Our weld inspection crews need a crawler that drives along the inside of a welded pipeline and X-rays each girth weld in one all-round shot, with the film wrapped outside. No cable to the outside, so it carries its own batteries. The pipes are 1,220 mm outside diameter with walls up to 20 mm, and up to 1,420 mm with walls from 16 mm. We've settled on a bought 200 kV, 750 W tube that throws a full ring 30 degrees wide. Its focal spot has to sit on the pipe's axis. Crews stop and trigger the machine with our existing command unit, a 22 Hz magnetic field held on top of the pipe. Its receiver must sit within 60 mm of the crown.

On one charge I want 4 km of driving on the level and 25 exposures of five minutes, five minutes in any ten, in air up to 35 C. It should do at least 15 m/min, climb 15 degrees steadily and hold there with the power off. Use 24 V and 400 W of motor power. Expect dust, damp and puddles. It must stop by itself at deep water and at the open end of a pipe. If it dies, we winch it out with up to 3 kN. X-ray leakage outside the beam must stay under 2.5 mGy/h at 1 m.

Keep it to 100 kg complete. It travels in a van bay 1,650 mm long and 650 mm wide. Two people load it and swap the battery on site without tools. We'll build 24 a year. Aim for a build cost under €45,000 each, and don't spend much on tooling.

# The design

**What the pipe dictates**

1. **Where the axis lies.** The wheels rest on a curved wall, so the pipe's axis isn't one radius above their feet. With the tyres' outer edges 278 mm from the centre line, the axis lies about 525 mm above the wheels' lowest line in the 1,220 x 20 pipe, and about 640 mm in the 1,420 x 16 pipe. The generator therefore needs height adjustment, from 522 to 642 mm.

2. **Load cases.** My parts estimate is 114 kg. Climbing 15 degrees with 5 per cent rolling drag takes 114 x 9.81 x (0.26 + 0.05) = 347 N. About two thirds of the weight falls on the near axle, and more when it points downhill, so I take 450 N a wheel. Recovery is 3 kN at the tail.

**Fitting a long generator and a long battery into 1,650 mm**

3. **Overlap them.** The generator is 975 mm long and the battery box 800 mm. End to end that is 1,775 mm, which is too long. So the generator rides above and ahead of the hull on its slide, with the battery low behind it. The whole is 1,487 mm long over the tow eye.

4. **Keep the beam clear.** The beam plane lies 340 mm ahead of the near axle. At a radius of 694 mm the beam spreads 694 x tan 15° = 186 mm each way. The receiver's front face is 213 mm behind the plane. The fan's flat lead does cross the beam, and may show on the film. That stays open: if trial films show it, the lead needs thinner foil conductors.

5. **Wide stance.** With the generator raised and the centre of mass an estimated 330 mm up, wheels on the ends of the bare axles, some 160 mm out, would let it tip sideways at 26 degrees. Pinned extensions give a 520 mm track and 38 degrees. Width is 578 mm over the wheel screws.

**Driving, and staying put**

6. **One worm drive for each axle.** A chain drive straight from the motor would need about 50:1 in two stages of 7:1. With ten-tooth sprockets of 6.35 mm pitch, its big wheels would be 142 mm across, larger than the 120 mm road wheels. A worm does it in one stage at 40 mm centres, and resists being driven backward. I buy matched sets with throated bronze wheels, which costs less than tooling up to grind threads.

7. **Torque.** A 200 W, 2,500 rpm motor gives 0.76 N m. Times 50, at an estimated 55 per cent efficiency, that is 20.9 N m an axle, of which I count on 20. The climb needs 347 / 2 x 0.06 = 10.4 N m. Speed is 50 rpm x π x 0.12 = 18.8 m/min, or 17.6 where the tyres run on their outer edges, which are 112 mm across. At that efficiency the worm alone may not lock, so a spring brake on each motor holds the crawler.

8. **Axles.** They are of heat-treated 42CrMo4, chromed against water. With the load on the tyre's outer edge, the 20 mm bearing seat sees 450 N x 184 mm / 785 mm³ = 105 MPa, reversed at every turn. Fatigue at its sharp shoulder and at the pin hole is still to be calculated. A 6 mm pin drives each extension; at 40 N m peak it carries 2 kN at each of its two shear planes.

**A hull that can be dragged**

9. **Two bars take the rope.** The hull is a 2 mm stainless trough, 330 mm wide. Its floor is cut open for the gearboxes, so the rope doesn't pull on it directly. The tow yoke is screwed to two 20 mm square aluminium stringers, which also hold the axle brackets. Each takes 1.5 kN over 280 mm² at an M6 hole, or 5 MPa. The yoke pulls 12.5 mm above their middle, which adds 20 MPa of bending.

**Putting the spot on the axis**

10. **Slide and screw.** An 8 mm steel slider runs in two aluminium rails. An M12 screw lifts it 1.75 mm a turn through 120 mm. Ten clamp screws hold it, of which at least four still bear in the highest position. A motor would add a drive for a setting made once per pipe size, so a 16 mm spanner turns the screw.

11. **The receiver** stands on a 22 mm tube in a slit clamp with 260 mm of travel. Two Hall sensors, filtered at 22 Hz, are to pick up the command; the model has only their bare board yet.

**Heat, high voltage and stray rays**

12. **Earthed anode.** The tube hangs on a copper block screwed to the radiator that closes the vessel, so heat leaves through metal. A 120 mm fan blows through a finned heat sink. Average heat is 375 W; at an estimated 14 W/K that is 27 K over the air. A thermostat stops the generator at 90 C.

13. **Vessel.** SF6 at 4 bar insulates it. Hoop stress in the 5 mm aluminium wall is 0.4 x 62.5 / 5 = 5 MPa, and a 7 bar valve protects it.

14. **Lead** is 4 mm beside the beam, and thinner where rays cross it on the slant.

**Energy and safety**

15. **Two packs.** The drive has 25.6 V x 30 Ah = 768 Wh. Driving 4 km takes up to 3.8 h at up to 150 W, or 570 Wh. Stops for 25 exposures and their rests last 4.2 h; the brakes then draw nothing, and fan and controls take about 35 W, or 150 Wh. The generator has 120 V, 20 Ah: at 7.5 A that is 160 minutes, or 32 exposures.

16. **Interlocks.** X-rays need the stop button shut and both lamps and the sounder drawing current. Pipe-end sensors, a tilt sensor and a water probe halt the drive.

17. **Cables.** The controller, the motor drivers and the contactors sit in a gasketed tray astride the motors, with grommets and a gland where leads pass its walls. The generator's lead hangs in a loop long enough for the height travel. The receiver's lead has a slack loop behind the near plate. The battery plug is a size larger than the generator's, so they can't be swapped.

**How each family is made at 24 a year**

- Hull, plates, tray, battery box, brackets: laser-cut sheet, folded where needed, so changes cost no tooling. Bends have an inside radius of one thickness.
- Gear housings, motor bells, rails, mast clamp: milled aluminium. Castings wouldn't repay their patterns at 48 housings a year.
- Axles, axle tubes, hubs, vessel ends: turned, with matching seats cut in one chucking where they must run true.
- Receiver housing: sintered PA12, without a mould.
- Tyres: rubber cured onto the rims, keyed by a rib. This is the one mould I accept.
- Bought: motors, worm sets, bearings, seals, X-ray tube, multiplier, inverter, lead liners, fan, packs, switches, connectors, latches.

**Putting it together, and getting it apart**

1. Screw the end plates to the stringers and weld them to the hull.
2. Build each axle unit on the bench; the worm passes over its wheel's rim and drops into mesh. Bolt both up from below.
3. Fit belly pan, tray, panel parts and harness, then bearers and runners.
4. Pin on the extensions and fit the wheels.
5. Fit rails, slider and lift screw.
6. Weld and line the generator's vessel, put in the X-ray tube and the multiplier, close it and fill it with gas; lay it in its saddle and latch the strap.
7. Slide the battery in from behind until it drops behind its heels. Fit mast and receiver.

On site, four toggle latches and one plug free the battery.

**Check against the brief**

- Focal spot on the axis: 522 to 642 mm covers 525 to 640, but leaves only 2 mm for tyre squash in the largest pipe; to be tested under load. If they squash further, the slide needs more travel.
- Receiver within 60 mm: met; 39 mm from its top to the crown at worst, in the largest pipe. The sensor board lies 11 mm lower, at about 50 mm. With a mast tube 10 mm shorter it would lie at about 60 mm, and any tyre squash would take it past the limit. Reception is to be tested.
- Speed: met, 17.6 m/min at worst at rated motor speed, against 15.
- 15 degree climb: 20 N m against 10.4; worm efficiency and grip on wet steel to be tested. Holding: worm and brakes, to be tested.
- 24 V, 400 W: met, with two 24 V motors of 200 W.
- 4 km and 25 exposures: about 720 of 768 Wh, so thin; to be tested. A worn pack holds less, so the lighter drive pack must be sized with a reserve for age. The generator pack gives 32 exposures.
- Five minutes in ten at 35 C: estimated peak 74 to 81 C, to be tested. That is the anode's side alone; of the 900 W drawn, 150 W heats the inverter and multiplier, and their temperatures have to be worked out.
- Leakage: estimated 0.5 mGy/h, to be tested.
- 3 kN recovery: estimated 145 MPa in the floor if one side alone holds, to be pull-tested.
- Dust, damp and puddles: seals and gaskets fitted, to be tested. Stops at water and pipe end: fitted, to be tested.
- Van bay: met, 1,487 x 578 mm in 1,650 x 650.
- Mass: missed, an estimated 114 kg against 100. The battery box is 38 kg of it, so the 14 kg must come first from packs with lighter lithium-ion cells, which cost more and need better fire protection; the saving has to be worked out. If it falls short, will the crews accept the rest?
- Battery swap without tools: met; four latches, one plug and four handles on the box.
- Two-person loading: missed by hand. With the battery out, an estimated 76 kg remains on the hull's four handles, or 38 kg a person, which is too heavy to lift into a van. The crawler must drive in up a full-width ramp of at most 10 degrees, so that the water probe under its belly clears the top edge; its length and side curbs have to be worked out for the van's sill, and its grip tested.
- Cost: not costed, so €45,000 isn't shown; parts and labour must be priced before release. Folded sheet, bought worm sets and a single mould serve it.

Trade-offs I accept: there is no freewheel, so a dead crawler is skidded out on locked wheels, and only from the tail. It tips forward at an estimated 35 degrees, and a few degrees sooner once lighter packs balance the generator less, so steep descents must be slow; a safe speed is still to be set by calculation. Smaller pipes would need another generator bracket.

The model below still has the heavy packs, and no ramp is drawn. The ramp and the pricing hold up its release; the packs do too, unless the crews accept the weight.

design.py (build123d, millimetres) builds the pieces and their assembly, and ends with product, the parts list, where each made piece names the folder of its shop programs. Its other words: bodies: what moves as one, the first standing still; joins: how the copies of a body hold; joints: a tree, each at 0 in the pose drawn; stops: copies that meet at the end of a range; couples: gears, screws, belts and cables; rolls: how it runs on the floor; cables: drawn only; order: each copy with the way it comes from, and how far; show: about six seconds of the product at work; along: threaded on before the wire is fixed; yearly: how many are made in a year; spec: the ratings, loads, sizes and flows of such a product; drives: what moves each axis; tools: tool points with their payload. Part 1 of 5:

FILE: design.py
"""Battery X-ray pipeline crawler: two worm-drive axles, a panoramic generator on a height slide, and a command detector on a mast."""

import math

from build123d import *


# ---------------------------------------------------------------- screw standards
PITCH = {3: 0.5, 4: 0.7, 5: 0.8, 6: 1, 8: 1.25, 10: 1.5, 12: 1.75}  # ISO 261 coarse
CLEAR = {3: 3.4, 4: 4.5, 5: 5.5, 6: 6.6, 8: 9, 10: 11}  # ISO 273 medium
CLINCH_HOLE, STANDOFF_HOLE = {3: 4.2, 4: 5.4, 5: 6.4}, {3: 4.2, 4: 7.1}
SINK = 2.24  # ISO 10642 head over thread
LEAD_IN = 0.5
SIDES = (-1, 1)

# ---------------------------------------------------------------- running gear
WHEEL_D, WHEEL_W, TRACK, WHEELBASE = 120, 36, 520, 700
AXLE_Z, MID = WHEEL_D / 2, WHEELBASE / 2
TYRE_BEVEL = (10, 4)  # along and across: the band that runs on the pipe wall
RIM_D, RIM_INSIDE, RIM_WEB, RIM_RIB_D = 94, 84, 12, 98
HUB_D, HUB_FLANGE, HUB_BOSS_D, HUB_L, HUB_PCD = 60, 8, 30, 33, 44
HUB_X = TRACK / 2 - RIM_WEB / 2 - HUB_FLANGE
EXTENSION_D, EXTENSION_X = 25, 116
EXTENSION_L = HUB_X - EXTENSION_X
STUB_D, STUB_L, WHEEL_THREAD_L = 17, 32, 16  # the extension's end in the hub
AXLE_END, PIN_D, PIN_L, PIN_X = 161, 6, 24, 151  # the axle runs on into the extension at its bearings' size, and is pinned near its tip
WHEEL_WASHER, LOCK_WASHER = (6.6, 22, 2), (6.5, 10.8, 1.8)
HUB_KEY, WHEEL_KEY, KEY_L = (5, 3, 2.3), (6, 3.5, 2.8), 20  # DIN 6885: width, depth in shaft and in hub
AXLE_BEARING, WORM_BEARING = (20, 47, 14, 28.6), (12, 32, 10, 18.4)  # 6204 and 6201: bore, outside, width, inner ring
SEAL, SEAT_FIT, WHEEL_FIT = (20, 35, 7), 0.01, 0.03  # DIN 3760; bearing seats k6, the worm wheel's p6
SHOULDER_D, WHEEL_SEAT_D, BEARING_X = 26, 22, 87
AXLE_SHIM = (37, 47, 0.5)  # DIN 988, one outside each bearing, picked to centre the wheel under the worm within 0.05 and to leave 0.05 of end play
SHIM_ROOM = 0.5  # behind each outer ring, so that the shims alone place the axle
WORM_FLOAT = 0.2  # end play, so that no bearing is nipped

# ---------------------------------------------------------------- worm drive
MODULE, TEETH, HELIX, PRESSURE, BACKLASH, CENTRES = 1.25, 50, 4.1, 20, 0.15, 40
GEAR_PITCH_D = MODULE * TEETH / math.cos(math.radians(HELIX))
WORM_PITCH_D = 2 * CENTRES - GEAR_PITCH_D
WORM_LEAD = math.pi * MODULE / math.cos(math.radians(HELIX))
GEAR_D, GEAR_FACE, GEAR_HUB_D, GEAR_HUB_L = 66.4, 14, 36, 24
WORM_L, WORM_NECK_D, WORM_NECK_L, WORM_SHOULDER_D = 32, 14, 10, 17
MOTOR_SHAFT_D, WORM_END, SEAT_RELIEF = 10, 80, (10.8, 1.1, 0.5)  # the relief's root, width and corner radius
CASE_W, CASE_R, CASE_FRONT, CASE_BACK, CASE_BORE, CASE_BLEND = 46, 46, -72, 56, 68, 9
COVER_T, COVER_SPIGOT, COVER_SCREWS, RECESS_D = 8, 6, 34, 26
BELL_L, BELL_FLOOR, BELL_SPIGOT, BELL_HOLE_D, KEY_HOLE_D = 50, 8, 4, 16, 10
WORM_SEAL = (10, 22, 7)  # DIN 3760
OIL_PLUG, OIL_SEAT_R, OIL_ANGLES = (10, 1, 8), 45.2, (10, 50)  # DIN 908 thread, pitch and length; the filler at the oil's level and the drain, in degrees below the front
MOTOR_FLANGE, MOTOR_PILOT, MOTOR_SCREWS, MOTOR_FLANGE_T = 80, 60, 65, 8  # 80 square flange
MOTOR_D, MOTOR_L, BRAKE_D, BRAKE_L, ENCODER_D, ENCODER_L = 76, 138, 70, 36, 44, 20
COUPLING_D, COUPLING_L, COUPLING_Y, GRUB_Z, FLAT_R, FLAT_L = 25, 30, 66, (6, 24), 4.5, 12
LEAD_BOSS, LEADS_IN = 4, 10
MOTOR_Y = CASE_BACK + BELL_L
WORM_SEATS = (CASE_FRONT + COVER_SPIGOT, CASE_BACK - BELL_SPIGOT - WORM_BEARING[2])
TUBE_FLANGE_D, TUBE_FLANGE_T, TUBE_PCD, TUBE_ANGLES = 90, 8, 79, (60, 120, 240, 300)
TUBE_D, TUBE_BORE, TUBE_SPIGOT, BOSS_D, BOSS_PCD = 48, 38, 8, 64, 55.5
COLLAR_X, BOSS_X, BRACKET_X = 42, 84, 110
TUBE_GROOVE, SPIGOT_D = (CASE_BORE - 3.2, -5.65, -3), WORM_BEARING[1] - 0.05  # O-ring 64 x 2: root, from, to
CARRIER_PILOT, CARRIER_HOLE, CARRIER_GROOVE = 40, 22, (AXLE_BEARING[1] - 3.2, 4, 6.65)  # O-ring 43 x 2: root, from, to
BRACKET_T, BRACKET_W, BRACKET_DROP, BRACKET_LEG, BRACKET_SCREW_Y, BRACKET_HOLE = 4, 100, 38, 42, 40, 7.5

# ---------------------------------------------------------------- hull
HULL_W, HULL_T, FLOOR_Z, KNEE_Z, HULL_TOP = 330, 2, 100, 146, 280
FLOOR_W = HULL_W - 2 * (KNEE_Z - FLOOR_Z)
PLATE_T, PLATE_Y, NECK_W, NECK_TOP = 6, -75, 136, 442
HULL_L = WHEELBASE - 2 * (PLATE_Y + PLATE_T)
FAR_T, BEARER_Z, NOSE_PLAY, WINDOW_W, BRIDGE_L = 3, 192, 1.5, 92, 44  # the battery box's runners lie on the bearers and the far plate, at one height
STRINGER, STRINGER_X = 20, 80
STRINGER_Z = FLOOR_Z + HULL_T + STRINGER / 2
PAN_SCREWS_Y = (-258, 0, 258)  # from the middle
FLOOR_SCREWS_Y = sorted([*PAN_SCREWS_Y, *(a * MID + b * BRACKET_SCREW_Y for a in SIDES for b in SIDES)])
PAN_L, PAN_W, PAN_BRIM, PAN_DEPTH, PAN_T, DRAIN_D = 580, 100, 184, 46, 2, 8
BEARER_W, BEARER_DEPTH, BEARER_TAB, BEARER_Y, BEARER_SCREW_Y, BEARER_SCREW_DROP = 50, 25, 40, 275, 10, 30
PANEL_Z, PANEL_HOLE, PANEL_THREAD, GLAND_D = 160, 22.5, 22, 20  # IEC 60947-5-1 22 mm parts
STOP_X, KEY_X, LAMP_X, SOUNDER_X, GLAND_X = -137, -101, -68, 70, 110
PANEL_TAIL, LAMP_TAIL, NEAR_LAMP = 40, 20, (138, 235)  # the second lamp warns the generator's end
KEYPAD, KEYPAD_BODY, KEYPAD_SCREWS = (100, 52, 6), (82, 40, 32), (92, 44)
EDGE_AT, EDGE_SENSOR, PROBE_Y, PROBE = (138, 178), (18, 40, 28), 314, (12, 30, 10)  # pipe-end sensors and water probe: thread, tail and head
YOKE_T, YOKE_LEG, YOKE_BAR, YOKE_SCREWS_Y, YOKE_PLAY, EYE_Y, EYE_D = 5, 24, (14, 30), (-82, -52), 0.3, 84, 26  # from the far plate's outside
HULL_SOCKET = (140, 167)  # y, z in the right wall
CLIP_AT = (-90, 335)

# ---------------------------------------------------------------- sealed tray for the electrics, astride the motors
TRAY_W, TRAY_L, TRAY_H, TRAY_T, TRAY_Z = 274, 536, 59, 2, FLOOR_Z + HULL_T + STRINGER
TUNNEL_W, TUNNEL_H, TRAY_FOOT_X, ROOM_L, WELD_GAP = 90, 25, 120, 454, 0.3
ROOM_W = TRAY_W - 2 * TRAY_T
FRAME_W, FRAME_T, FRAME_EDGE, GASKET_T, GASKET_SQUEEZE = 20, 4, 7.5, 3, 1
FRAME = (ROOM_W + 2 * FRAME_W, ROOM_L + 2 * FRAME_W)
FRAME_SCREWS = [(a / 3 * (FRAME[0] / 2 - FRAME_EDGE), b / 2 * (FRAME[1] / 2 - FRAME_EDGE)) for a in (-3, -1, 1, 3) for b in range(-2, 3) if abs(a) == 3 or abs(b) == 2]
POST_L = FRAME_T + GASKET_T - GASKET_SQUEEZE  # the lid seats on these posts, which sets the gasket's squeeze
BIG_ENTRY, SMALL_ENTRY, CORE_PITCH, PAIR_PITCH = 20, 14, 8, 5  # a lead's plug passes through its hole
ENTRY_Z, PANEL_ENTRY_X, BATTERY_ENTRY_Z = 156, -98, 140

# ---------------------------------------------------------------- battery box and fittings
RUNNER_X, RUNNER_W, RUNNER_H, RUNNER_T, RUNNER_PLAY = 130, 30, 20, 5, 0.5  # its inner edge, its bar, its floor, and the box's play on each side
HEEL_H, HEEL_BEVEL, CHEEK_GAP, CHEEK_FLARE = 3, 2, 20, (3.5, 40)
BOX_W, BOX_L, BOX_T, BOX_Z, BOX_TOP = 310, 800, 2, BEARER_Z + RUNNER_T, 384
RUNNER_SCREWS = [(RUNNER_X + 12, e * BEARER_Y + a * 12) for e in SIDES for a in SIDES]  # of the right runner, from the middle
LID_T, LID_HEM_Z, LID_EAVE_Z, LID_TOP, LID_FLAT, LID_END_T, LID_PLAY = 1.5, 372, 388, 404, 180, 6, 1
LID_L = BOX_L + 2 * (LID_END_T + LID_PLAY)
LID_SCREW_Z, LID_SCREWS_Y, LID_END_SCREW_X = 378, (-380, 0, 380), 78
LID_SEAL, SEAL_GAP = (10, 4), LID_EAVE_Z - LID_T - BOX_TOP  # the rim squeezes the sponge by a third
BOX_EARTH = (-100, 364)  # the screw that bonds the box
PACK_W, PACK_H, PAD_W, PAD_L, PAD_T, PAD_SQUEEZE = 260, 155, 30, 100, 10, 3
CHOCK_L, CHOCK_LEG, CHOCK_PLAY = 160, 20, 0.8
DRIVE_PACK, XRAY_PACK = (-225, 130), (105, 430)  # middle and length along the box
PACK_Z = BOX_T + PAD_T - PAD_SQUEEZE
TERMINAL_X, TERMINAL_IN, TERMINAL_H = 40, 25, 8
HOLD_W, HOLD_T, HOLD_FOOT, HOLD_STUD_X, HOLDS_Y = 30, 1.5, 150, 142.5, (-225, -10, 220)
BOX_PORT_Z, FUSES_X, VENT_X, VENT_D, VENT_L = 330, (-40, 30), -110, 12, 8
HANDLE_PLATE, HANDLE_PLATE_T, HANDLE_SPAN, HANDLE_REACH, HANDLE_ROD, GRIP_D = (110, 74), 2, 90, 58, 8, 14
HANDLE_OUT, HANDLE_HEAD = HANDLE_PLATE_T + GRIP_D / 2, 8
HANDLE_RIVETS = [(x, y) for x in (-32, 32) for y in (-16, -42)]
HULL_HANDLE, BOX_HANDLE = (330, 240), (200, 352)  # from the middle, and the pivot's height
LATCH_Y, LATCH_Z, LATCH_REACH, LATCH_RIVET_X, LATCH_T = 125, 258, 44, 15, 1.5
KEEPER_BAR, KEEPER_RIVET_X = (10, 7), 7  # the bail's bar from the rivets, and above the base
KEEPER_Z = LATCH_Z + LATCH_REACH + KEEPER_BAR[0]
SMALL_SHELL, SOCKET_T, SOCKET_L, SOCKET_TAIL = (22, 20.5, 32, 25), 2.5, 16, 14  # a connector's thread, hole, flange and screws
BIG_SHELL = (30, 28.5, 40, 32)  # the battery's, which no other plug fits

# ---------------------------------------------------------------- height slide
BACK_T, SLIDER_T, SLIDER_W, SLIDE_PLAY = 4, 8, 98, 0.4
RAIL_Z, RAIL_T, RAIL_INSIDE, RAIL_FOOT = 212, 19, 39, 5  # the slider lies on the rail's own foot, clear of the back plate
SLOT_X, SLOT_W, BACK_W = SLIDER_W / 2 + SLIDE_PLAY, SLIDER_T + SLIDE_PLAY, 2 * RAIL_INSIDE - 1
RAIL_SCREW_X, RAIL_SCREW_PITCH, RAIL_SCREW_Z = 59, 68, 224
RAIL_SCREWS_Z = [RAIL_SCREW_Z + k * RAIL_SCREW_PITCH for k in range(4)]
CLAMP_SCREW_X, CLAMP_SCREWS_Z = 45, [RAIL_SCREWS_Z[-1] - k * 27.5 for k in range(5)]
BACK_Z, BACK_SCREW_X, BACK_SCREWS_Z = 218, 14, (236, 330, 378)
PARKED_Z, SPARE_Z = (BACK_SCREWS_Z[0] - RAIL_SCREW_PITCH, 208), 184  # spare screws and holes in the near plate
BACK_Y, SLIDER_Y, SLIDER_Z, ARCH_W, ARCH_Z = PLATE_Y - BACK_T, PLATE_Y - RAIL_FOOT, 312, 42, 360
SLIDER_RIB, SLIDER_RIB_X, SLIDER_RIB_L = 6, 33, 204
SIDE_SCREW_Z, SIDE_SCREW_L = 436, 20  # in the left rail: it takes up the slider's side play
LIFT_D, LIFT_Y, LIFT_TOP, JOURNAL_D, COLLAR_D, COLLAR_H, COLLAR_FLATS = 12, -101, 441, 10, 18, 10, 16
LEDGE_W, LEDGE_Z, LEDGE_SCREW_X, BLOCK_H, BLOCK_NOSE = 38, 283, 12, 14, 11
CLIP_Z, CLIP_GROOVE_D, LIFT_RELIEF, LIFT_L = -BLOCK_H - 1.2, 8, (9.5, 4), LIFT_TOP - LEDGE_Z - BLOCK_H  # DIN 6799 8
NUT_Z, NUT_W, NUT_FLANGE, NUT_SCREWS = 367, 20, (44, 4, 37), (15, 397)
STOP_WASHER, STOP_THREAD_L = (6.4, 17, 3), 11  # DIN 7349 M6
LIFT_RANGE = (LEDGE_Z + BLOCK_H + COLLAR_H - NUT_Z, LIFT_TOP - BLOCK_H - NUT_Z)  # from the screw's collar to the washer on its end
SADDLE_T, SADDLE_L, SADDLE_Y, SADDLE_HALF, LINER_T = 3, 200, -10, 72, 1
GUSSET_T, GUSSET_X, GUSSET_Z, GUSSET_L = 4, 12, 440, 113
KEEL, KEEL_Y, KEEL_SLOT = (30, 12, 6), -45, (30.6, 12)  # the lug under the generator, and the length and angle of its slot in the saddle
STRAP_T, STRAP_W, STRAP_Y, STRAP_LINER_T, STRAP_END, STRAP_LATCH_ANGLE = 0.8, 45, -95, 6, 11, 186

# ---------------------------------------------------------------- generator: stations along y, from the fan
GEN_Z, BODY_D, BODY_WALL, END_D = 582, 135, 5, 160
BODY_BORE = BODY_D - 2 * BODY_WALL
RING_Y, RING_T, RING_BORE, RING_PCD = -605, 5, 126, 145
RING_ANGLES, FAN_ANGLES = [15 + 60 * k for k in range(6)], (45, 225)
GUARD_D, GUARD_T, GUARD_WIRE, GUARD_EYE_D, GUARD_PITCH, GUARD_RINGS, SPOKE_GAP = 133, 2, 1.6, 33, 4.5, 10, 4.6
SHROUD_L, SHROUD_BORE, SHROUD_LIP, SHROUD_LIP_D = 70, 154, 8, 124
FAN_L, FAN_FRAME_D, FAN_D, FAN_HUB_D, BLADES = 38, 128, 117, 46, 7
RADIATOR_Y, FIN_FRONT, RADIATOR_FLOOR, FIN_L, RADIATOR_L = -550, 36, 16, 48, 60
FINS, FIN_T, FIN_D, FIN_ROOT_D, SKIRT_D, FIN_BLEND = 24, 3, 158, 132, 141, 6.2
FIN_BEVEL, THERMOSTAT, THERMOSTAT_R = (4, 13), (16, 9, 5), 28  # the thermostat's diameter, height and stud
COMB_D, COMB_BASE, COMB_H, COMB_PITCH, COMB_GAP = FIN_ROOT_D - 1, 4, 38, 3, 2  # the heat sink, inside the radiator's ring of fins
COMB_BORE, COMB_WELL, COMB_SCREWS, COMB_SCREW_WELL = 32, 20, 23 * COMB_PITCH, 7.5  # room for the anode's washer, the thermostat and the heads of four screws
LUG_ANGLES, LUG_Y = (0, 180, 270), RADIATOR_Y + 10
SLOT_ANGLES = [k * 360 / FINS for k in range(FINS) if k * 360 / FINS not in LUG_ANGLES]
SHROUD_Y = RING_Y + RING_T
BODY_Y = RADIATOR_Y + FIN_FRONT + RADIATOR_FLOOR
FLANGE_Y, FLANGE_L, FLANGE_D, FLANGE_SOCKET, FLANGE_ROUND, FLANGE_PCD = 190, 22, 158, 6, 8, 138
BODY_L = FLANGE_Y + FLANGE_SOCKET - BODY_Y
BULKHEAD_Y, BULKHEAD_T, BULKHEAD_SPIGOT, PILOT_L = FLANGE_Y + FLANGE_L, 8, 12, 3
BULKHEAD_GROOVE = (BODY_BORE - 4.8, 12.85, 17)  # O-ring 120 x 3: root, from, to
BULKHEAD_ANGLES, ROD_ANGLES = [22.5 + 45 * k for k in range(8)], (45, 135, 225, 315)
HOUSING_Y, HOUSING_L, HOUSING_BORE, CAP_T = BULKHEAD_Y + BULKHEAD_T, 144, 150, 6
CAP_Y = HOUSING_Y + HOUSING_L
GEN_SOCKET_Y, GEN_SOCKET_X = 340, 78
LEAD_HOLE_Y, LEAD_ANGLE, LEAD_GLAND = 250, 330, (12, 22)
ANODE_L, ANODE_D, ANODE_FOOT_D, ANODE_FOOT_L, ANODE_SPIGOT_D = 63, 60, 80, 20, 24
ANODE_GROOVE, ANODE_THREADS_L = (ANODE_SPIGOT_D - 4, ANODE_L + 7, ANODE_L + 10.15), (20, 21)  # O-ring 20 x 2.5: root, from, to
XRAY_Y, XRAY_L, CATHODE_D, CATHODE_L, HV_PIN_D = BODY_Y + ANODE_L, 310, 70, 50, 20
BEAM_Y, BEAM_GAP, LEAD_T, LEAD_END_Y = -340, 36, 2, -40  # the gap in the lead lets out 30 degrees
LEAD_NEEDED, DOUBLED_L, LEAD_LIP, THIN_LEAD_T = 4, 90, 8, 1  # every ray outside the beam passes 4 mm of lead, on the slant where the lining is thinner: 0.5 mGy/h at 1 m
CAP_LEAD_D, CAN_COLLAR = 68, (50, 8)  # the last disc covers the hole through which the multiplier's collar passes
STACK_D, STACK_SEAT_D, STACK_GAP, NECK_D, PORT_R = 110, 104, 2, 30, 52  # the gap takes up the welded vessel's length
NECK_RECESS = (38, 2.4)  # O-ring 30 x 3: diameter and depth
LEAD_D = BODY_BORE - 0.4
CAP_RECESS = (CAP_LEAD_D + 0.4, LEAD_NEEDED + 0.3)  # the disc lies clear of the inverter
END_LEAD = (CAN_COLLAR[0] + 0.5, LEAD_D - 2 * THIN_LEAD_T - 0.4)  # the ring behind the multiplier's can
INSULATOR_D, INSULATOR_L = BODY_BORE - 3, 20
BUSHING_D, RIB_D, RIB_T, RIB_PITCH, RIBS = 50, 80, 5, 11, 4  # 175 mm of creepage from the cathode to earth
DIAL_D, DIAL_Y, GLASS_D, VALVE_D, VALVE_GLAND = 40, 261, 28, 8, (16, 24)
RELIEF_L, RELIEF_SOCKET, PIPE_WALL, VALVES_OUT = 30, 10, 1, 10  # the relief valve blows off through a pipe, which ends outside the rear cap beside the fill valve's stem
INVERTER, INVERTER_SCREWS, INVERTER_PLUG = (84, 84, 76), 64, (12, 20, 8)
INVERTER_PORTS = {"primary": (0, 0), "supply": (-28, -28), "fan": (31, -18), "gauge": (30, 24)}  # keyed plugs, all on its front
SADDLE_R = BODY_D / 2 + LINER_T + SADDLE_T
STRAP_R = SADDLE_R + STRAP_T
BAR_R = math.hypot(STRAP_R + KEEPER_BAR[1], KEEPER_BAR[0])
STRAP_KEEPER_ANGLE = STRAP_LATCH_ANGLE - math.degrees(math.asin(LATCH_REACH / BAR_R) + math.asin(KEEPER_BAR[0] / BAR_R))

# ---------------------------------------------------------------- mast and detector
MAST_X, MAST_D, MAST_WALL, MAST_Z, MAST_TOP = 100, 22, 2.5, 200, 1054
MAST_RANGE, MAST_PIN = (-80, 180), (4, 30)
CLAMP, CLAMP_Z, CLAMP_SLIT, CLAMP_BORE = (56, 39, 45), 395, 2, MAST_D + 0.1
LEG_W, LEG_L, LEG_BLEND = 16, 115, 9  # the clamp's leg
CLAMP_MOUNTS, PINCH_SCREWS = [((LEG_W - CLAMP[0]) / 2, z) for z in (-105, -75, -45)], [(19.5, 11), (19.5, 34)]
MAST_Y = PLATE_Y - CLAMP[1] / 2
MAST_PINS_Z = (CLAMP_Z - MAST_RANGE[1] - MAST_PIN[0] / 2, CLAMP_Z + CLAMP[2] - MAST_RANGE[0] + MAST_PIN[0] / 2)
ARM_T, ARM_W, ARM_L, EAR_D, EAR_H = 5, 26, 28, 14, 12  # the wing screw goes into an ear on the box's end
DETECTOR, DETECTOR_X, DETECTOR_WALL, DETECTOR_LID_T, POST = (85, 64, 56), -20, 3, 5, 8
SEAM, SEAM_BOSS_D = GASKET_T - GASKET_SQUEEZE, 6  # four bosses on the lid set the seam, in which the gasket is squeezed by a third
SWITCH_SEAL, SWITCH_SQUEEZE = (6, 10, 1.2), 0.2  # the rubber washer under the switch's nut
DETECTOR_Z = MAST_TOP + ARM_T
DETECTOR_SCREWS = [(a * (DETECTOR[1] / 2 - 5.5), b * (DETECTOR[2] / 2 - 5.5)) for a in SIDES for b in SIDES]
DETECTOR_LEAD, GROMMET_HOLE, SWITCH_UP = (10, 15), 8, 4  # the lead's hole in the floor; the switch above the lid's middle

# ---------------------------------------------------------------- electrics
BOARD_T, STANDOFF_L, BOARD_EDGE = 1.6, 12, 4.5
BOARD_Z = TRAY_Z + STANDOFF_L
CONTROLLER, CONTROLLER_AT = (80, 156), (-90, 268)
DRIVER, DRIVERS_AT = (70, 70), [(90, 265), (90, 385)]
SENSOR_BOARD, SENSOR_BOARD_Z = (81.5, 57.5), DETECTOR[2] - DETECTOR_WALL - POST - 0.2
CONTROLLER_PORTS = {"stop": (-22, 72), "key": (-11, 72), "far lamp": (0, 72), "sounder": (11, 72), "supply": (22, 72), "drive coil": (34, 61), "far brake": (34, 50), "far encoder": (34, 37), "water": (34, 24),
                    "far driver": (34, 7), "near encoder": (34, -10), "near brake": (34, -23), "near driver": (34, -38), "x-ray coil": (22, -72), "generator": (5, -72), "detector": (-12, -72),
                    "near edge": (-34, -57), "near lamp": (-34, -45), "tilt": (-34, 31), "far edge": (-34, 44), "keypad": (-34, 58)}
SUPPLY_PITCH = 5  # the controller's JST NV supply socket
DRIVER_PORTS, POWER_PINS = {"supply": (0, 28), "motor": (0, -28), "control": (-29, 0)}, 7.2  # XT60 plugs for supply and motor
SENSOR_PORTS = {"lead": (DETECTOR_LEAD[0] - DETECTOR[0] / 2 + 1.5, -DETECTOR_LEAD[1]), "range": (-11, 0)}
CONTACTOR, CONTACTOR_EARS, CONTACTORS_AT = (40, 40, 34), 54, [(90, 450), (90, 190)]  # drive, generator
TERMINALS, TERMINAL_EARS, TERMINALS_AT = (40, 36, 20), 50, [(112, 512), (68, 512)]  # one block for 24 V, one for 120 V
TERMINAL_PITCH, BARRIER, STUD_D, STUD_H = 18, (2, 12), 5, 8  # M5 studs for lugs 10 wide, with a wall between the poles
INCLINOMETER, INCLINOMETER_EARS, INCLINOMETER_AT = (36, 36, 14), 50, (-95, 400)
EARTHS_AT = [(118, 168), (88, 552)]  # for the generator and for the battery box
CABLE_BEND, FAN_WIRE_D, FAN_CORES = 3.5, 1.2, 4  # the bend's radius in diameters; the fan's lead is flat, with a pair each for fan and thermostat


# ================================================================ sketch and feature helpers
def polar(radius, angle):
    return radius * math.cos(math.radians(angle)), radius * math.sin(math.radians(angle))


def circle_of(diameter, angles):
    return [polar(diameter / 2, a) for a in angles]


def square_of(width, height=None):
    return [(a * width / 2, b * (height or width) / 2) for a in SIDES for b in SIDES]


def board_holes(size):
    return square_of(size[0] - 2 * BOARD_EDGE, size[1] - 2 * BOARD_EDGE)


def mirrored(half):
    """One half of an outline, then its mirror image."""
    return half + [(-p[0], *p[1:]) for p in half[::-1]]


def outline(corners, plane=Plane.XY):
    """A face through corners (u, v); a third number rounds that corner, or bevels it if negative."""
    with BuildSketch(plane) as sketch:
        with BuildLine():
            Polyline(*[c[:2] for c in corners], close=True)
        make_face()
        for u, v, size in (c for c in corners if len(c) > 2 and c[2]):
            corner = sketch.vertices().sort_by_distance((u, v, 0))[0]
            fillet(corner, size) if size > 0 else chamfer(corner, -size)
    return sketch.sketch


def section(corners):
    """The half section of a round piece, from corners (diameter, height)."""
    return outline([(d / 2, *rest) for d, *rest in corners], Plane.XZ)


def ring_section(inside, outside, z0, z1, bevel=0):
    return section([(inside, z0, -bevel * bool(inside)), (outside, z0, -bevel), (outside, z1, -bevel), (inside, z1, -bevel * bool(inside))])


def groove(outside, root, z0, z1, blend=0):
    """The corners of a square groove in a section."""
    return [(outside, z0), (root, z0, blend), (root, z1, blend), (outside, z1)]


def folded(line, thickness, plane):
    """The section of a sheet that lies to the left of line, bent at an inside radius of one thickness."""
    points = [Vector(*p) for p in line]
    ways = [(b - a).normalized() for a, b in zip(points, points[1:])]
    near, far = [], []
    for point, before, after in zip(points, ways[:1] + ways, ways + ways[-1:]):
        across = Vector(-before.Y - after.Y, before.X + after.X) * (thickness / (1 + before.dot(after)))
        turn = round(before.cross(after).Z, 6)
        near.append((point.X, point.Y, turn and thickness * (2 if turn > 0 else 1)))
        far.append((point.X + across.X, point.Y + across.Y, turn and thickness * (1 if turn > 0 else 2)))
    return outline(near + far[::-1], plane)


def curved(inside, thickness, start, end):
    """The section of a rolled sheet between two angles."""
    with BuildSketch() as sketch:
        with BuildLine():
            arcs = [CenterArc((0, 0), r, start, end - start) for r in (inside, inside + thickness)]
            Line(arcs[0] @ 0, arcs[1] @ 0)
            Line(arcs[0] @ 1, arcs[1] @ 1)
        make_face()
    return sketch.sketch


def frame(origin, out, x=None):
    """A plane at origin whose z points along out."""
    return Plane(origin, x or ((0, 1, 0) if abs(out[0]) > 0.9 else (1, 0, 0)), out)


def radial(radius, angle, z):
    """A plane on a cylinder about z: its z points outward, its x along the cylinder."""
    return Plane((*polar(radius, angle), z), (0, 0, 1), (*polar(1, angle), 0))


def on(plane, points):
    return [Location(plane) * Pos(*p) for p in points]


DOWN, UP = (Align.CENTER, Align.CENTER, Align.MAX), (Align.CENTER, Align.CENTER, Align.MIN)


def holes(plane, points, diameter, depth):
    with Locations(*on(plane, points)):
        Cylinder(diameter / 2, depth, align=DOWN, mode=Mode.SUBTRACT)


def tapped(plane, points, size, depth):
    """Blind tapped holes, drilled two pitches deeper than the thread."""
    holes(plane, points, size, depth)
    holes(plane, points, size - PITCH[size], depth + 2 * PITCH[size])


def countersunk(plane, points, size, depth):
    holes(plane, points, CLEAR[size], depth)
    with Locations(*on(plane, points)):
        Cone(CLEAR[size] / 2, SINK * size / 2, (SINK * size - CLEAR[size]) / 2, align=DOWN, mode=Mode.SUBTRACT)


def keyseat(diameter, z, key):
    """A seat for a DIN 6885 A key, on the +x side of a shaft."""
    with BuildSketch(Plane((diameter / 2, 0, z), (0, 0, 1), (1, 0, 0))) as seat:
        SlotOverall(KEY_L, key[0])
    extrude(seat.sketch, -key[1], mode=Mode.SUBTRACT)


def keyway(diameter, key, length):
    Box(diameter / 2 + key[2], key[0], 2 * length, align=(Align.MIN, Align.CENTER, Align.CENTER), mode=Mode.SUBTRACT)


def shaft_flat(z):
    """The flat for a set screw of the coupling, from z upward."""
    with Locations((0, FLAT_R, z)):
        Box(MOTOR_SHAFT_D, MOTOR_SHAFT_D, FLAT_L, align=(Align.CENTER, Align.MIN, Align.MIN), mode=Mode.SUBTRACT)


def pan(width, length, depths, thickness):
    """An open box folded from one blank, with relieved corners; depths are those of its sides and its ends."""
    relief, gap = 3 * thickness, 0.2
    for plane, across, along, side, depth in ((Plane.XZ, width, length, length, depths[0]), (Plane.YZ, length, width, width - 2 * (thickness + gap), depths[1])):
        trough = [(-across / 2, depth), (-across / 2, 0), (across / 2, 0), (across / 2, depth)]
        extrude(folded(trough, thickness, plane), along / 2 - relief, both=True)
        for s in SIDES:
            wall = [(s * across / 2, relief), (s * across / 2, depth), (s * (across / 2 - thickness), depth), (s * (across / 2 - thickness), relief)]
            extrude(outline(wall, plane), side / 2, both=True)


def wall_plane(side, half_width, y, z):
    """A plane on a side wall: z outward, y up."""
    return Plane((side * half_width, y, z), (0, side, 0), (side, 0, 0))


def socket_holes(plane, shell, screw_d, depth):
    holes(plane, [(0, 0)], shell[1], depth)
    holes(plane, square_of(shell[3]), screw_d, depth)


Z = (0, 0, 1)


# ================================================================ hull
def make_hull():
    with BuildPart() as part:
        top, knee = HULL_TOP - FLOOR_Z, KNEE_Z - FLOOR_Z
        extrude(folded(mirrored([(-HULL_W / 2, top), (-HULL_W / 2, knee), (-FLOOR_W / 2, 0)]), HULL_T, Plane.XZ), HULL_L / 2, both=True)
        for s in SIDES:  # openings for the gearboxes and motors
            extrude(outline(mirrored([(WINDOW_W / 2, s * HULL_L), (WINDOW_W / 2, s * BRIDGE_L / 2, 8)])), HULL_T, dir=Z, mode=Mode.SUBTRACT)
        holes(Plane.XY.offset(HULL_T), [(s * STRINGER_X, y) for s in SIDES for y in FLOOR_SCREWS_Y], CLEAR[6], HULL_T)
        for s in SIDES:
            wall = wall_plane(s, HULL_W / 2, 0, -FLOOR_Z)
            holes(wall, [(e * HULL_HANDLE[0] + x, HULL_HANDLE[1] + y) for e in SIDES for x, y in HANDLE_RIVETS], 4.1, HULL_T)
            holes(wall, [(e * LATCH_Y + a * LATCH_RIVET_X, LATCH_Z) for e in SIDES for a in SIDES], 3.1, HULL_T)
            holes(wall, [(e * BEARER_Y + a * BEARER_SCREW_Y, BEARER_Z - BEARER_SCREW_DROP) for e in SIDES for a in SIDES], CLEAR[5], HULL_T)
        socket_holes(wall_plane(1, HULL_W / 2, HULL_SOCKET[0] - MID, HULL_SOCKET[1] - FLOOR_Z), SMALL_SHELL, CLINCH_HOLE[3], HULL_T)
    return part.part


def end_plate(top, thickness):
    """An end plate with the notch for the worm's nose; its v is the height above the floor."""
    notch = CASE_W / 2 + NOSE_PLAY
    half = [(notch, AXLE_Z + CENTRES + notch), (notch, FLOOR_Z), (FLOOR_W / 2, FLOOR_Z, 2), (HULL_W / 2, KNEE_Z, 2), *top]
    extrude(outline(mirrored(half)), thickness, dir=Z)
    holes(Plane.XY.offset(thickness), [(s * STRINGER_X, STRINGER_Z) for s in SIDES], CLEAR[6], thickness)
    holes(Plane.XY.offset(thickness), [EDGE_AT], EDGE_SENSOR[0] + 0.5, thickness)


def make_near_plate():
    with BuildPart() as part:
        end_plate([(HULL_W / 2, HULL_TOP, 1), (NECK_W / 2, HULL_TOP + (HULL_W - NECK_W) / 2, 3), (NECK_W / 2, NECK_TOP, 1)], PLATE_T)
        face = Plane.XY.offset(PLATE_T)
        holes(face, [(s * RAIL_SCREW_X, z) for s in SIDES for z in (RAIL_SCREW_Z - RAIL_SCREW_PITCH, *RAIL_SCREWS_Z)], 6, PLATE_T)
        holes(face, [(MAST_X + x, CLAMP_Z + z) for x, z in CLAMP_MOUNTS], 6, PLATE_T)
        holes(face, [(s * BACK_SCREW_X, z) for s in SIDES for z in (*PARKED_Z, *BACK_SCREWS_Z)], 4, PLATE_T)
        holes(face, [NEAR_LAMP], PANEL_HOLE, PLATE_T)
        holes(face, [(s * BACK_SCREW_X, SPARE_Z) for s in SIDES] + [CLIP_AT], CLEAR[5], PLATE_T)
        holes(face, [(s * LEDGE_SCREW_X, LEDGE_Z + BLOCK_H / 2) for s in SIDES], CLEAR[5], PLATE_T)
    return part.part


def make_far_plate():
    with BuildPart() as part:
        end_plate([(HULL_W / 2, BEARER_Z, 1)], FAR_T)
        face = Plane.XY.offset(FAR_T)
        holes(face, [(x, PANEL_Z) for x in (STOP_X, KEY_X, LAMP_X, SOUNDER_X)], PANEL_HOLE, FAR_T)
        holes(face, [(GLAND_X, PANEL_Z)], GLAND_D + 0.5, FAR_T)
        holes(face, [(x, PANEL_Z + z) for x, z in square_of(*KEYPAD_SCREWS)], 3, FAR_T)
        with BuildSketch():
            with Locations((0, PANEL_Z)):
                RectangleRounded(KEYPAD_BODY[0] + 1, KEYPAD_BODY[1] + 1, 1)
            with Locations(*[(s * STRINGER_X, TRAY_Z + YOKE_T / 2) for s in SIDES]):
                RectangleRounded(YOKE_LEG + 2 * YOKE_PLAY, YOKE_T + 2 * YOKE_PLAY, YOKE_PLAY)
        extrude(amount=FAR_T, mode=Mode.SUBTRACT)
    return part.part


def make_tow_yoke():  # a winch rope on its eye skids a dead crawler out on its locked wheels; rated 3 kN
    with BuildPart() as part:
        inner, outer, heel = STRINGER_X - YOKE_LEG / 2, STRINGER_X + YOKE_LEG / 2, YOKE_SCREWS_Y[0] - YOKE_LEG / 2
        extrude(outline(mirrored([(inner, YOKE_BAR[0], 6), (inner, heel, 4), (outer, heel, 4), (outer, YOKE_BAR[1], 20), (EYE_D / 2, EYE_Y + EYE_D, 20)])), YOKE_T, dir=Z)
        extrude(outline(mirrored([(inner - 4, YOKE_BAR[1], 5), (inner - 4 - YOKE_BAR[1], 2 * YOKE_BAR[1], 5)])), YOKE_T, dir=Z, mode=Mode.SUBTRACT)
        holes(Plane.XY.offset(YOKE_T), [(0, EYE_Y)], EYE_D, YOKE_T)
        holes(Plane.XY.offset(YOKE_T), [(s * STRINGER_X, y) for s in SIDES for y in YOKE_SCREWS_Y], CLEAR[6], YOKE_T)
    return part.part


def make_stringer():
    with BuildPart() as part:
        Box(STRINGER, HULL_L, STRINGER)
        holes(Plane.XY.offset(STRINGER / 2), [(0, y) for y in FLOOR_SCREWS_Y] + [(0, HULL_L / 2 + FAR_T + y) for y in YOKE_SCREWS_Y], 6, STRINGER)
        for s in SIDES:
            tapped(frame((0, s * HULL_L / 2, 0), (0, s, 0)), [(0, 0)], 6, 15)
    return part.part


def make_bearer():
    with BuildPart() as part:
        pan(HULL_W - 2 * HULL_T, BEARER_W, (BEARER_TAB, BEARER_DEPTH), HULL_T)
        holes(Plane.XY.offset(HULL_T), [(s * x, y - BEARER_Y) for s in SIDES for x, y in RUNNER_SCREWS[2:]], CLINCH_HOLE[4], HULL_T)
        for s in SIDES:
            holes(wall_plane(s, HULL_W / 2 - HULL_T, 0, BEARER_SCREW_DROP), [(a * BEARER_SCREW_Y, 0) for a in SIDES], CLINCH_HOLE[5], HULL_T)
    return part.part


RUNNER_ENDS, BOX_SEAT = (-HULL_L / 2, HULL_L / 2 + FAR_T), BOX_L / 2 + RUNNER_PLAY


def runner_cheek():
    """The wall that guides the box's side, flared at the rear."""
    inner, outer, end = BOX_W / 2 + RUNNER_PLAY, RUNNER_X + RUNNER_W, BOX_SEAT - CHEEK_GAP
    return [(inner, -end), (outer, -end), (outer, end), (inner + CHEEK_FLARE[0], end), (inner, end - CHEEK_FLARE[1])]


def make_right_runner():  # the battery box slides in over its heel, stops at its horn, which butts the near plate, and drops between the two
    with BuildPart() as part:
        (front, rear), heel = RUNNER_ENDS, RUNNER_T + HEEL_H
        side = [(front, 0), (rear, 0), (rear, heel, -HEEL_BEVEL), (BOX_SEAT, heel), (BOX_SEAT, RUNNER_T), (-BOX_SEAT, RUNNER_T), (-BOX_SEAT, RUNNER_H), (front, RUNNER_H)]
        extrude(outline(side, Plane.YZ.offset(RUNNER_X)), RUNNER_W, dir=(1, 0, 0))
        extrude(outline(runner_cheek()), RUNNER_H, dir=Z)
        countersunk(Plane.XY.offset(RUNNER_T), RUNNER_SCREWS, 4, RUNNER_T)
    return part.part


def make_left_runner():
    with BuildPart() as part:
        add(mirror(make_right_runner(), Plane.YZ, mode=Mode.PRIVATE))
    return part.part


def make_belly_pan():
    with BuildPart() as part:
        hat = mirrored([(-PAN_BRIM / 2, -PAN_T), (-PAN_W / 2, -PAN_T), (-PAN_W / 2, -PAN_DEPTH)])
        extrude(folded(hat, PAN_T, Plane.XZ), PAN_L / 2, both=True)
        holes(Plane.XY, [(s * STRINGER_X, y) for s in SIDES for y in PAN_SCREWS_Y], CLEAR[6], PAN_T)
        holes(Plane.XY, [(0, y) for y in PAN_SCREWS_Y], DRAIN_D, PAN_DEPTH)
        holes(Plane.XY, [(0, PROBE_Y - MID)], PROBE[0] + 0.5, PAN_DEPTH)
    return part.part


# ================================================================ tray: origin under the middle of its floor
STANDOFFS = [(at[0] + x, at[1] + y) for size, at in ((CONTROLLER, CONTROLLER_AT), *((DRIVER, a) for a in DRIVERS_AT)) for x, y in board_holes(size)]
EAR_STUDS = [(x + s * ears / 2, y) for ears, (x, y) in (*((CONTACTOR_EARS, a) for a in CONTACTORS_AT), (INCLINOMETER_EARS, INCLINOMETER_AT)) for s in SIDES]
EAR_STUDS += [(x, y + s * TERMINAL_EARS / 2) for x, y in TERMINALS_AT for s in SIDES]
TRAY_SCREWS = square_of(2 * STRINGER_X, 2 * PAN_SCREWS_Y[-1])
MOTOR_ENTRY, BRAKE_ENTRY, ENCODER_ENTRY = (MID - MOTOR_Y - end + LEADS_IN for end in (MOTOR_L, MOTOR_L + BRAKE_L, MOTOR_L + BRAKE_L + ENCODER_L))
DETECTOR_ENTRY_X, PAIR_ENTRY_X = (CONTROLLER_AT[0] + CONTROLLER_PORTS[name][0] for name in ("detector", "keypad"))


def make_tray():
    with BuildPart() as part:
        tunnel = TUNNEL_W / 2 - TRAY_T
        extrude(folded(mirrored([(-TRAY_W / 2, TRAY_H), (-TRAY_W / 2, 0), (-tunnel, 0), (-tunnel, TUNNEL_H - TRAY_T)]), TRAY_T, Plane.XZ), TRAY_L / 2, both=True)
        with Locations(*square_of(2 * TRAY_FOOT_X + TRAY_W, FRAME[1] + TRAY_L)):  # only the floor runs on under the bearers
            Box(TRAY_W, TRAY_L, TRAY_H, align=UP, mode=Mode.SUBTRACT)
        floor, roof = Plane.XY.offset(TRAY_T), Plane.XY.offset(TUNNEL_H)
        holes(floor, TRAY_SCREWS, CLEAR[6], TRAY_T)
        holes(floor, [(x, y - MID) for x, y in STANDOFFS], STANDOFF_HOLE[3], TRAY_T)
        holes(floor, [(x, y - MID) for x, y in (*EAR_STUDS, *EARTHS_AT)], 4, TRAY_T)
        holes(roof, [(0, s * MOTOR_ENTRY) for s in SIDES], BIG_ENTRY, TRAY_T)
        holes(roof, [(0, s * y) for s in SIDES for y in (BRAKE_ENTRY, ENCODER_ENTRY)] + [(0, PROBE_Y - MID)], SMALL_ENTRY, TRAY_T)
        holes(wall_plane(1, TRAY_W / 2, HULL_SOCKET[0] - MID, HULL_SOCKET[1] - TRAY_Z), [(0, 0)], BIG_ENTRY, TRAY_T)
    return part.part


def tray_end():
    """A wall across the tray; its v is the height above the tray's underside."""
    inner, outer = TUNNEL_W / 2 + WELD_GAP, ROOM_W / 2 - WELD_GAP
    extrude(outline(mirrored([(inner, TUNNEL_H + WELD_GAP, 2 * TRAY_T), (inner, TRAY_T, TRAY_T), (outer, TRAY_T, TRAY_T), (outer, TRAY_H)])), TRAY_T, dir=Z)
    holes(Plane.XY.offset(TRAY_T), [(PAIR_ENTRY_X, ENTRY_Z - TRAY_Z)], SMALL_ENTRY, TRAY_T)
    return Plane.XY.offset(TRAY_T)


def make_tray_near_end():
    with BuildPart() as part:
        holes(tray_end(), [(DETECTOR_ENTRY_X, ENTRY_Z - TRAY_Z)], BIG_ENTRY, TRAY_T)
    return part.part


def make_tray_far_end():
    with BuildPart() as part:
        face = tray_end()
        holes(face, [(PANEL_ENTRY_X, ENTRY_Z - TRAY_Z)], BIG_ENTRY, TRAY_T)
        holes(face, [(GLAND_X, BATTERY_ENTRY_Z - TRAY_Z)], GLAND_D + 0.5, TRAY_T)
    return part.part


def tray_top(thickness, hole, window=True):
    """The frame, its gasket or its lid."""
    with BuildPart() as part:
        with BuildSketch():
            RectangleRounded(*FRAME, 5)
            if window:
                RectangleRounded(ROOM_W, ROOM_L, 2, mode=Mode.SUBTRACT)
        extrude(amount=thickness)
        holes(Plane.XY.offset(thickness), FRAME_SCREWS, hole, thickness)
    return part.part


def make_tray_frame():
    return tray_top(FRAME_T, STANDOFF_HOLE[4])

def make_tray_gasket():
    return tray_top(GASKET_T, STANDOFF_HOLE[4] + 0.4)


def make_tray_lid():
    return tray_top(TRAY_T, CLEAR[4], window=False)


# ================================================================ axle unit: x along the axle, +y toward the motor
OIL_SEATS = [frame((0, *polar(OIL_SEAT_R, 180 + a)), (0, *polar(1, 180 + a))) for a in OIL_ANGLES]


def make_gear_housing():  # filled to the upper plug with 45 ml of polyglycol gear oil, ISO VG 320
    with BuildPart() as part:
        with BuildSketch(Plane.YZ) as side:
            Circle(CASE_R)
            with Locations(((CASE_FRONT + CASE_BACK) / 2, CENTRES)):
                Rectangle(CASE_BACK - CASE_FRONT, CASE_W)
            fillet([v for v in side.vertices() if abs(v.Y - (CENTRES - CASE_W / 2)) < 0.01 and abs(v.X) < CASE_R], CASE_BLEND)
            Circle(CASE_BORE / 2, mode=Mode.SUBTRACT)
        extrude(amount=CASE_W / 2, both=True)
        front, back = frame((0, CASE_FRONT, CENTRES), (0, -1, 0)), frame((0, CASE_BACK, CENTRES), (0, 1, 0))
        holes(front, [(0, 0)], WORM_BEARING[1], CASE_BACK - CASE_FRONT)
        cheeks = [frame((s * CASE_W / 2, 0, 0), (s, 0, 0), Z) for s in SIDES]
        for plane, bore in ((front, WORM_BEARING[1]), (back, WORM_BEARING[1]), *((c, CASE_BORE) for c in cheeks)):
            with Locations(plane):
                Cone(bore / 2, bore / 2 + LEAD_IN, LEAD_IN, align=DOWN, mode=Mode.SUBTRACT)
        for plane in (front, back):
            tapped(plane, square_of(COVER_SCREWS), 4, 10)
        for plane in cheeks:
            tapped(plane, circle_of(TUBE_PCD, TUBE_ANGLES), 5, 11)
        for seat in OIL_SEATS:
            with Locations(seat):
                Box(CASE_W, 2 * math.sqrt(CASE_R**2 - OIL_SEAT_R**2) + 0.2, 1, align=UP, mode=Mode.SUBTRACT)
            holes(seat, [(0, 0)], OIL_PLUG[0], OIL_SEAT_R - CASE_BORE / 2 + 1)
    return part.part


def bearing_spigot(length):
    """A ring below z = 0 that bears on a worm bearing's outer ring."""
    revolve(section([(RECESS_D, 0), (RECESS_D, -length), (SPIGOT_D, -length, -LEAD_IN), (SPIGOT_D, 0)]), Axis.Z)


def make_worm_cover():
    with BuildPart() as part:
        with BuildSketch():
            RectangleRounded(CASE_W, CASE_W, 3)
        extrude(amount=COVER_T)
        bearing_spigot(COVER_SPIGOT - WORM_FLOAT)
        holes(Plane.XY.offset(COVER_T), square_of(COVER_SCREWS), CLEAR[4], COVER_T)
    return part.part


def make_motor_bell():
    with BuildPart() as part:
        with BuildSketch():
            RectangleRounded(MOTOR_FLANGE, MOTOR_FLANGE, 8)
        extrude(amount=BELL_L)
        bearing_spigot(BELL_SPIGOT)
        mouth, floor = Plane.XY.offset(BELL_L), Plane.XY.offset(BELL_FLOOR)
        holes(mouth, [(0, 0)], MOTOR_PILOT, BELL_L - BELL_FLOOR)
        chamfer([e for e in part.edges().filter_by(GeomType.CIRCLE).group_by(Axis.Z)[-1] if abs(e.radius - MOTOR_PILOT / 2) < 0.01], LEAD_IN)
        holes(floor, [(0, 0)], BELL_HOLE_D, BELL_FLOOR)
        revolve(section([(0, 0), (WORM_SEAL[1] + 2 * LEAD_IN, 0), (WORM_SEAL[1], LEAD_IN), (WORM_SEAL[1], WORM_SEAL[2]), (0, WORM_SEAL[2])]), Axis.Z, mode=Mode.SUBTRACT)
        holes(floor, square_of(COVER_SCREWS), CLEAR[4], BELL_FLOOR)
        tapped(mouth, square_of(MOTOR_SCREWS), 5, 11)
        holes(frame((0, MOTOR_FLANGE / 2, COUPLING_Y - CASE_BACK), (0, 1, 0)), [(0, -z) for z in GRUB_Z], KEY_HOLE_D, 15)  # underneath: they pass the key of the coupling's set screws, and are plugged
    return part.part


def make_axle_tube():
    with BuildPart() as part:
        collar, boss, seat, end = (x - CASE_W / 2 for x in (COLLAR_X, BOSS_X, BEARING_X - SHIM_ROOM, BRACKET_X))
        spigot = CASE_BORE - 0.05
        revolve(section([(TUBE_BORE, -TUBE_SPIGOT), (spigot, -TUBE_SPIGOT, -LEAD_IN), *groove(spigot, *TUBE_GROOVE), (spigot, 0), (TUBE_FLANGE_D, 0, -LEAD_IN),
                         (TUBE_FLANGE_D, TUBE_FLANGE_T, -LEAD_IN), (BOSS_D, TUBE_FLANGE_T), (BOSS_D, collar), (TUBE_D, collar), (TUBE_D, boss), (BOSS_D, boss), (BOSS_D, end, -LEAD_IN),
                         (AXLE_BEARING[1], end, -LEAD_IN), (AXLE_BEARING[1], seat), (TUBE_BORE, seat)]), Axis.Z)
        holes(Plane.XY.offset(TUBE_FLANGE_T), circle_of(TUBE_PCD, TUBE_ANGLES), CLEAR[5], TUBE_FLANGE_T)
        tapped(Plane.XY.offset(end), circle_of(BOSS_PCD, ROD_ANGLES), 4, 10)
    return part.part


CARRIER_L = BRACKET_X - BEARING_X - AXLE_BEARING[2] - AXLE_SHIM[2]


def make_seal_carrier():
    with BuildPart() as part:
        outside, end = AXLE_BEARING[1] - 0.05, CARRIER_L + BRACKET_T
        revolve(section([(SEAL[1], 0, -LEAD_IN), (outside, 0, -LEAD_IN), *groove(outside, *CARRIER_GROOVE), (outside, CARRIER_L), (CARRIER_PILOT, CARRIER_L), (CARRIER_PILOT, end, -LEAD_IN), (CARRIER_HOLE, end),
                         (CARRIER_HOLE, SEAL[2] + 1), (SEAL[1], SEAL[2] + 1)]), Axis.Z)
    return part.part


def make_axle_bracket():
    with BuildPart() as part:
        top = FLOOR_Z - AXLE_Z
        extrude(folded([(-BRACKET_DROP, BRACKET_T), (top, BRACKET_T), (top, -BRACKET_LEG)][::-1], BRACKET_T, Plane.XZ), BRACKET_W / 2, both=True)
        for s in SIDES:
            corner = [(top / 2, s * BRACKET_W / 2, 10), (-BRACKET_DROP, s * 0.3 * BRACKET_W, 20), (-BRACKET_DROP, 0), (-BRACKET_W, 0), (-BRACKET_W, s * BRACKET_W), (top / 2, s * BRACKET_W)]
            extrude(outline([c if k else c[:2] for k, c in enumerate(corner)]), BRACKET_T, dir=Z, mode=Mode.SUBTRACT)
        face = Plane.XY.offset(BRACKET_T)
        holes(face, [(0, 0)], CARRIER_PILOT + 0.3, BRACKET_T)
        holes(face, circle_of(BOSS_PCD, ROD_ANGLES), CLEAR[4], BRACKET_T)
        holes(frame((top, 0, STRINGER_X - BRACKET_X), (1, 0, 0)), [(s * BRACKET_SCREW_Y, 0) for s in SIDES], BRACKET_HOLE, BRACKET_T)
    return part.part


def make_axle(stock=0):  # the worm wheel is pressed against its shoulder, and wheel, spacer and bearings form one solid stack
    with BuildPart() as part:
        stub, seat, wheel, hub = AXLE_BEARING[0] - 0.03, AXLE_BEARING[0] + SEAT_FIT + 2 * stock, WHEEL_SEAT_D + WHEEL_FIT + 2 * stock, GEAR_HUB_L / 2
        revolve(section([(0, -AXLE_END), (stub, -AXLE_END, -LEAD_IN), (stub, -EXTENSION_X), (seat, 1 - EXTENSION_X), (seat, -BEARING_X), (SHOULDER_D, -BEARING_X, -LEAD_IN), (SHOULDER_D, -hub),
                         (wheel, -hub), (wheel, hub), (WHEEL_SEAT_D - 0.03, hub + 1), (WHEEL_SEAT_D - 0.03, BEARING_X - 1, -LEAD_IN), (seat, BEARING_X - 1), (seat, EXTENSION_X - 1), (stub, EXTENSION_X),
                         (stub, AXLE_END, -LEAD_IN), (0, AXLE_END)]), Axis.Z)
        keyseat(wheel, 0, WHEEL_KEY)
        holes(radial(AXLE_BEARING[0] / 2, 0, 0), [(s * PIN_X, 0) for s in SIDES], PIN_D, AXLE_BEARING[0])
    return part.part


def make_axle_spacer():
    with BuildPart() as part:
        revolve(ring_section(WHEEL_SEAT_D + 0.2, SHOULDER_D + 1, 0, BEARING_X - GEAR_HUB_L / 2, 0.3), Axis.Z)
    return part.part


def make_extension():
    with BuildPart() as part:
        stub, end, bore, depth = STUB_D - 0.03, EXTENSION_L + STUB_L, AXLE_BEARING[0], AXLE_END - EXTENSION_X
        revolve(section([(0, depth), (bore, depth), (bore, 0, -LEAD_IN), (EXTENSION_D, 0, -LEAD_IN), (EXTENSION_D, EXTENSION_L, -LEAD_IN), (stub, EXTENSION_L), (stub, end, -LEAD_IN), (0, end)]), Axis.Z)
        tapped(Plane.XY.offset(end), [(0, 0)], 6, WHEEL_THREAD_L)
        keyseat(STUB_D, EXTENSION_L + STUB_L / 2, HUB_KEY)
        holes(radial(EXTENSION_D / 2, 0, PIN_X - EXTENSION_X), [(0, 0)], PIN_D, EXTENSION_D)
    return part.part


def make_hub():
    with BuildPart() as part:
        boss = HUB_BOSS_D - 0.05
        revolve(section([(STUB_D, 0, -LEAD_IN), (HUB_D, 0, -LEAD_IN), (HUB_D, HUB_FLANGE, -LEAD_IN), (boss, HUB_FLANGE), (boss, HUB_L, -LEAD_IN), (STUB_D, HUB_L, -LEAD_IN)]), Axis.Z)
        keyway(STUB_D, HUB_KEY, HUB_L)
        holes(Plane.XY.offset(HUB_FLANGE), circle_of(HUB_PCD, ROD_ANGLES), CLEAR[5], HUB_FLANGE)
    return part.part


def rim_tread():
    """The rim's outside, with the rib that keys the tyre."""
    half, web = WHEEL_W / 2, RIM_WEB / 2
    return [(RIM_D, -half), (RIM_D, -web), (RIM_RIB_D, -web), (RIM_RIB_D, web), (RIM_D, web), (RIM_D, half)]


def make_rim():
    with BuildPart() as part:
        half, web = WHEEL_W / 2, RIM_WEB / 2
        revolve(section([*rim_tread(), (RIM_INSIDE, half, -1), (RIM_INSIDE, web, 2), (HUB_BOSS_D, web, -LEAD_IN), (HUB_BOSS_D, -web, -LEAD_IN), (RIM_INSIDE, -web, 2), (RIM_INSIDE, -half, -1)]), Axis.Z)
        holes(Plane.XY.offset(web), circle_of(HUB_PCD, ROD_ANGLES), 5, RIM_WEB)
    return part.part


def tyre_tread():
    half = WHEEL_W / 2
    return [(WHEEL_D - 2 * TYRE_BEVEL[1], half, 1), (WHEEL_D, half - TYRE_BEVEL[0]), (WHEEL_D, -half, 3)]


def make_tyre():
    with BuildPart() as part:
        revolve(section([*rim_tread(), *tyre_tread()]), Axis.Z)
    return part.part


# ================================================================ battery box: origin under the middle of its floor
def make_battery_box():
    with BuildPart() as part:
        extrude(folded(mirrored([(-BOX_W / 2, BOX_TOP - BOX_Z), (-BOX_W / 2, 0)]), BOX_T, Plane.XZ), BOX_L / 2, both=True)
        holes(Plane.XY.offset(BOX_T), [(s * HOLD_STUD_X, y) for s in SIDES for y in HOLDS_Y], 5, BOX_T)
        for s in SIDES:
            wall = wall_plane(s, BOX_W / 2, 0, -BOX_Z)
            holes(wall, [(e * BOX_HANDLE[0] + x, BOX_HANDLE[1] + y) for e in SIDES for x, y in HANDLE_RIVETS], 4.1, BOX_T)
            holes(wall, [(e * LATCH_Y + a * KEEPER_RIVET_X, KEEPER_Z) for e in SIDES for a in SIDES], 3.1, BOX_T)
            holes(wall, [(y, LID_SCREW_Z) for y in LID_SCREWS_Y], CLINCH_HOLE[4], BOX_T)
    return part.part


def box_end():
    """A gable that is welded into the box; its v is the height above the floor."""
    half = BOX_W / 2 - BOX_T - 0.1
    extrude(outline(mirrored([(half, BOX_Z + BOX_T, BOX_T), (half, BOX_TOP), (LID_FLAT / 2, LID_TOP - LID_T - SEAL_GAP, 2)])), BOX_T, dir=Z)
    return Plane.XY.offset(BOX_T)


def make_box_near_end():
    with BuildPart() as part:
        holes(box_end(), [BOX_EARTH], CLEAR[4], BOX_T)
    return part.part


def make_box_far_end():
    with BuildPart() as part:
        face = box_end()
        socket_holes(frame((GLAND_X, BOX_PORT_Z, BOX_T), Z), BIG_SHELL, CLINCH_HOLE[3], BOX_T)
        holes(face, [(x, BOX_PORT_Z) for x in FUSES_X], PANEL_HOLE, BOX_T)
        holes(face, [(VENT_X, BOX_PORT_Z)], VENT_D + 0.5, BOX_T)
    return part.part


def lid_line():
    """The lid's inside, from right to left, above its hem."""
    return mirrored([(BOX_W / 2, 0), (BOX_W / 2, LID_EAVE_Z - LID_T - LID_HEM_Z), (LID_FLAT / 2, LID_TOP - LID_T - LID_HEM_Z)])


def make_lid():
    with BuildPart() as part:
        extrude(folded(lid_line()[::-1], LID_T, Plane.XZ), LID_L / 2, both=True)
        holes(Plane.XY.offset(LID_TOP - LID_HEM_Z), square_of(2 * LID_END_SCREW_X, LID_L - LID_END_T), CLEAR[3], LID_T)
        for s in SIDES:
            holes(wall_plane(s, BOX_W / 2 + LID_T, 0, -LID_HEM_Z), [(y, LID_SCREW_Z) for y in LID_SCREWS_Y], CLEAR[4], LID_T)
    return part.part
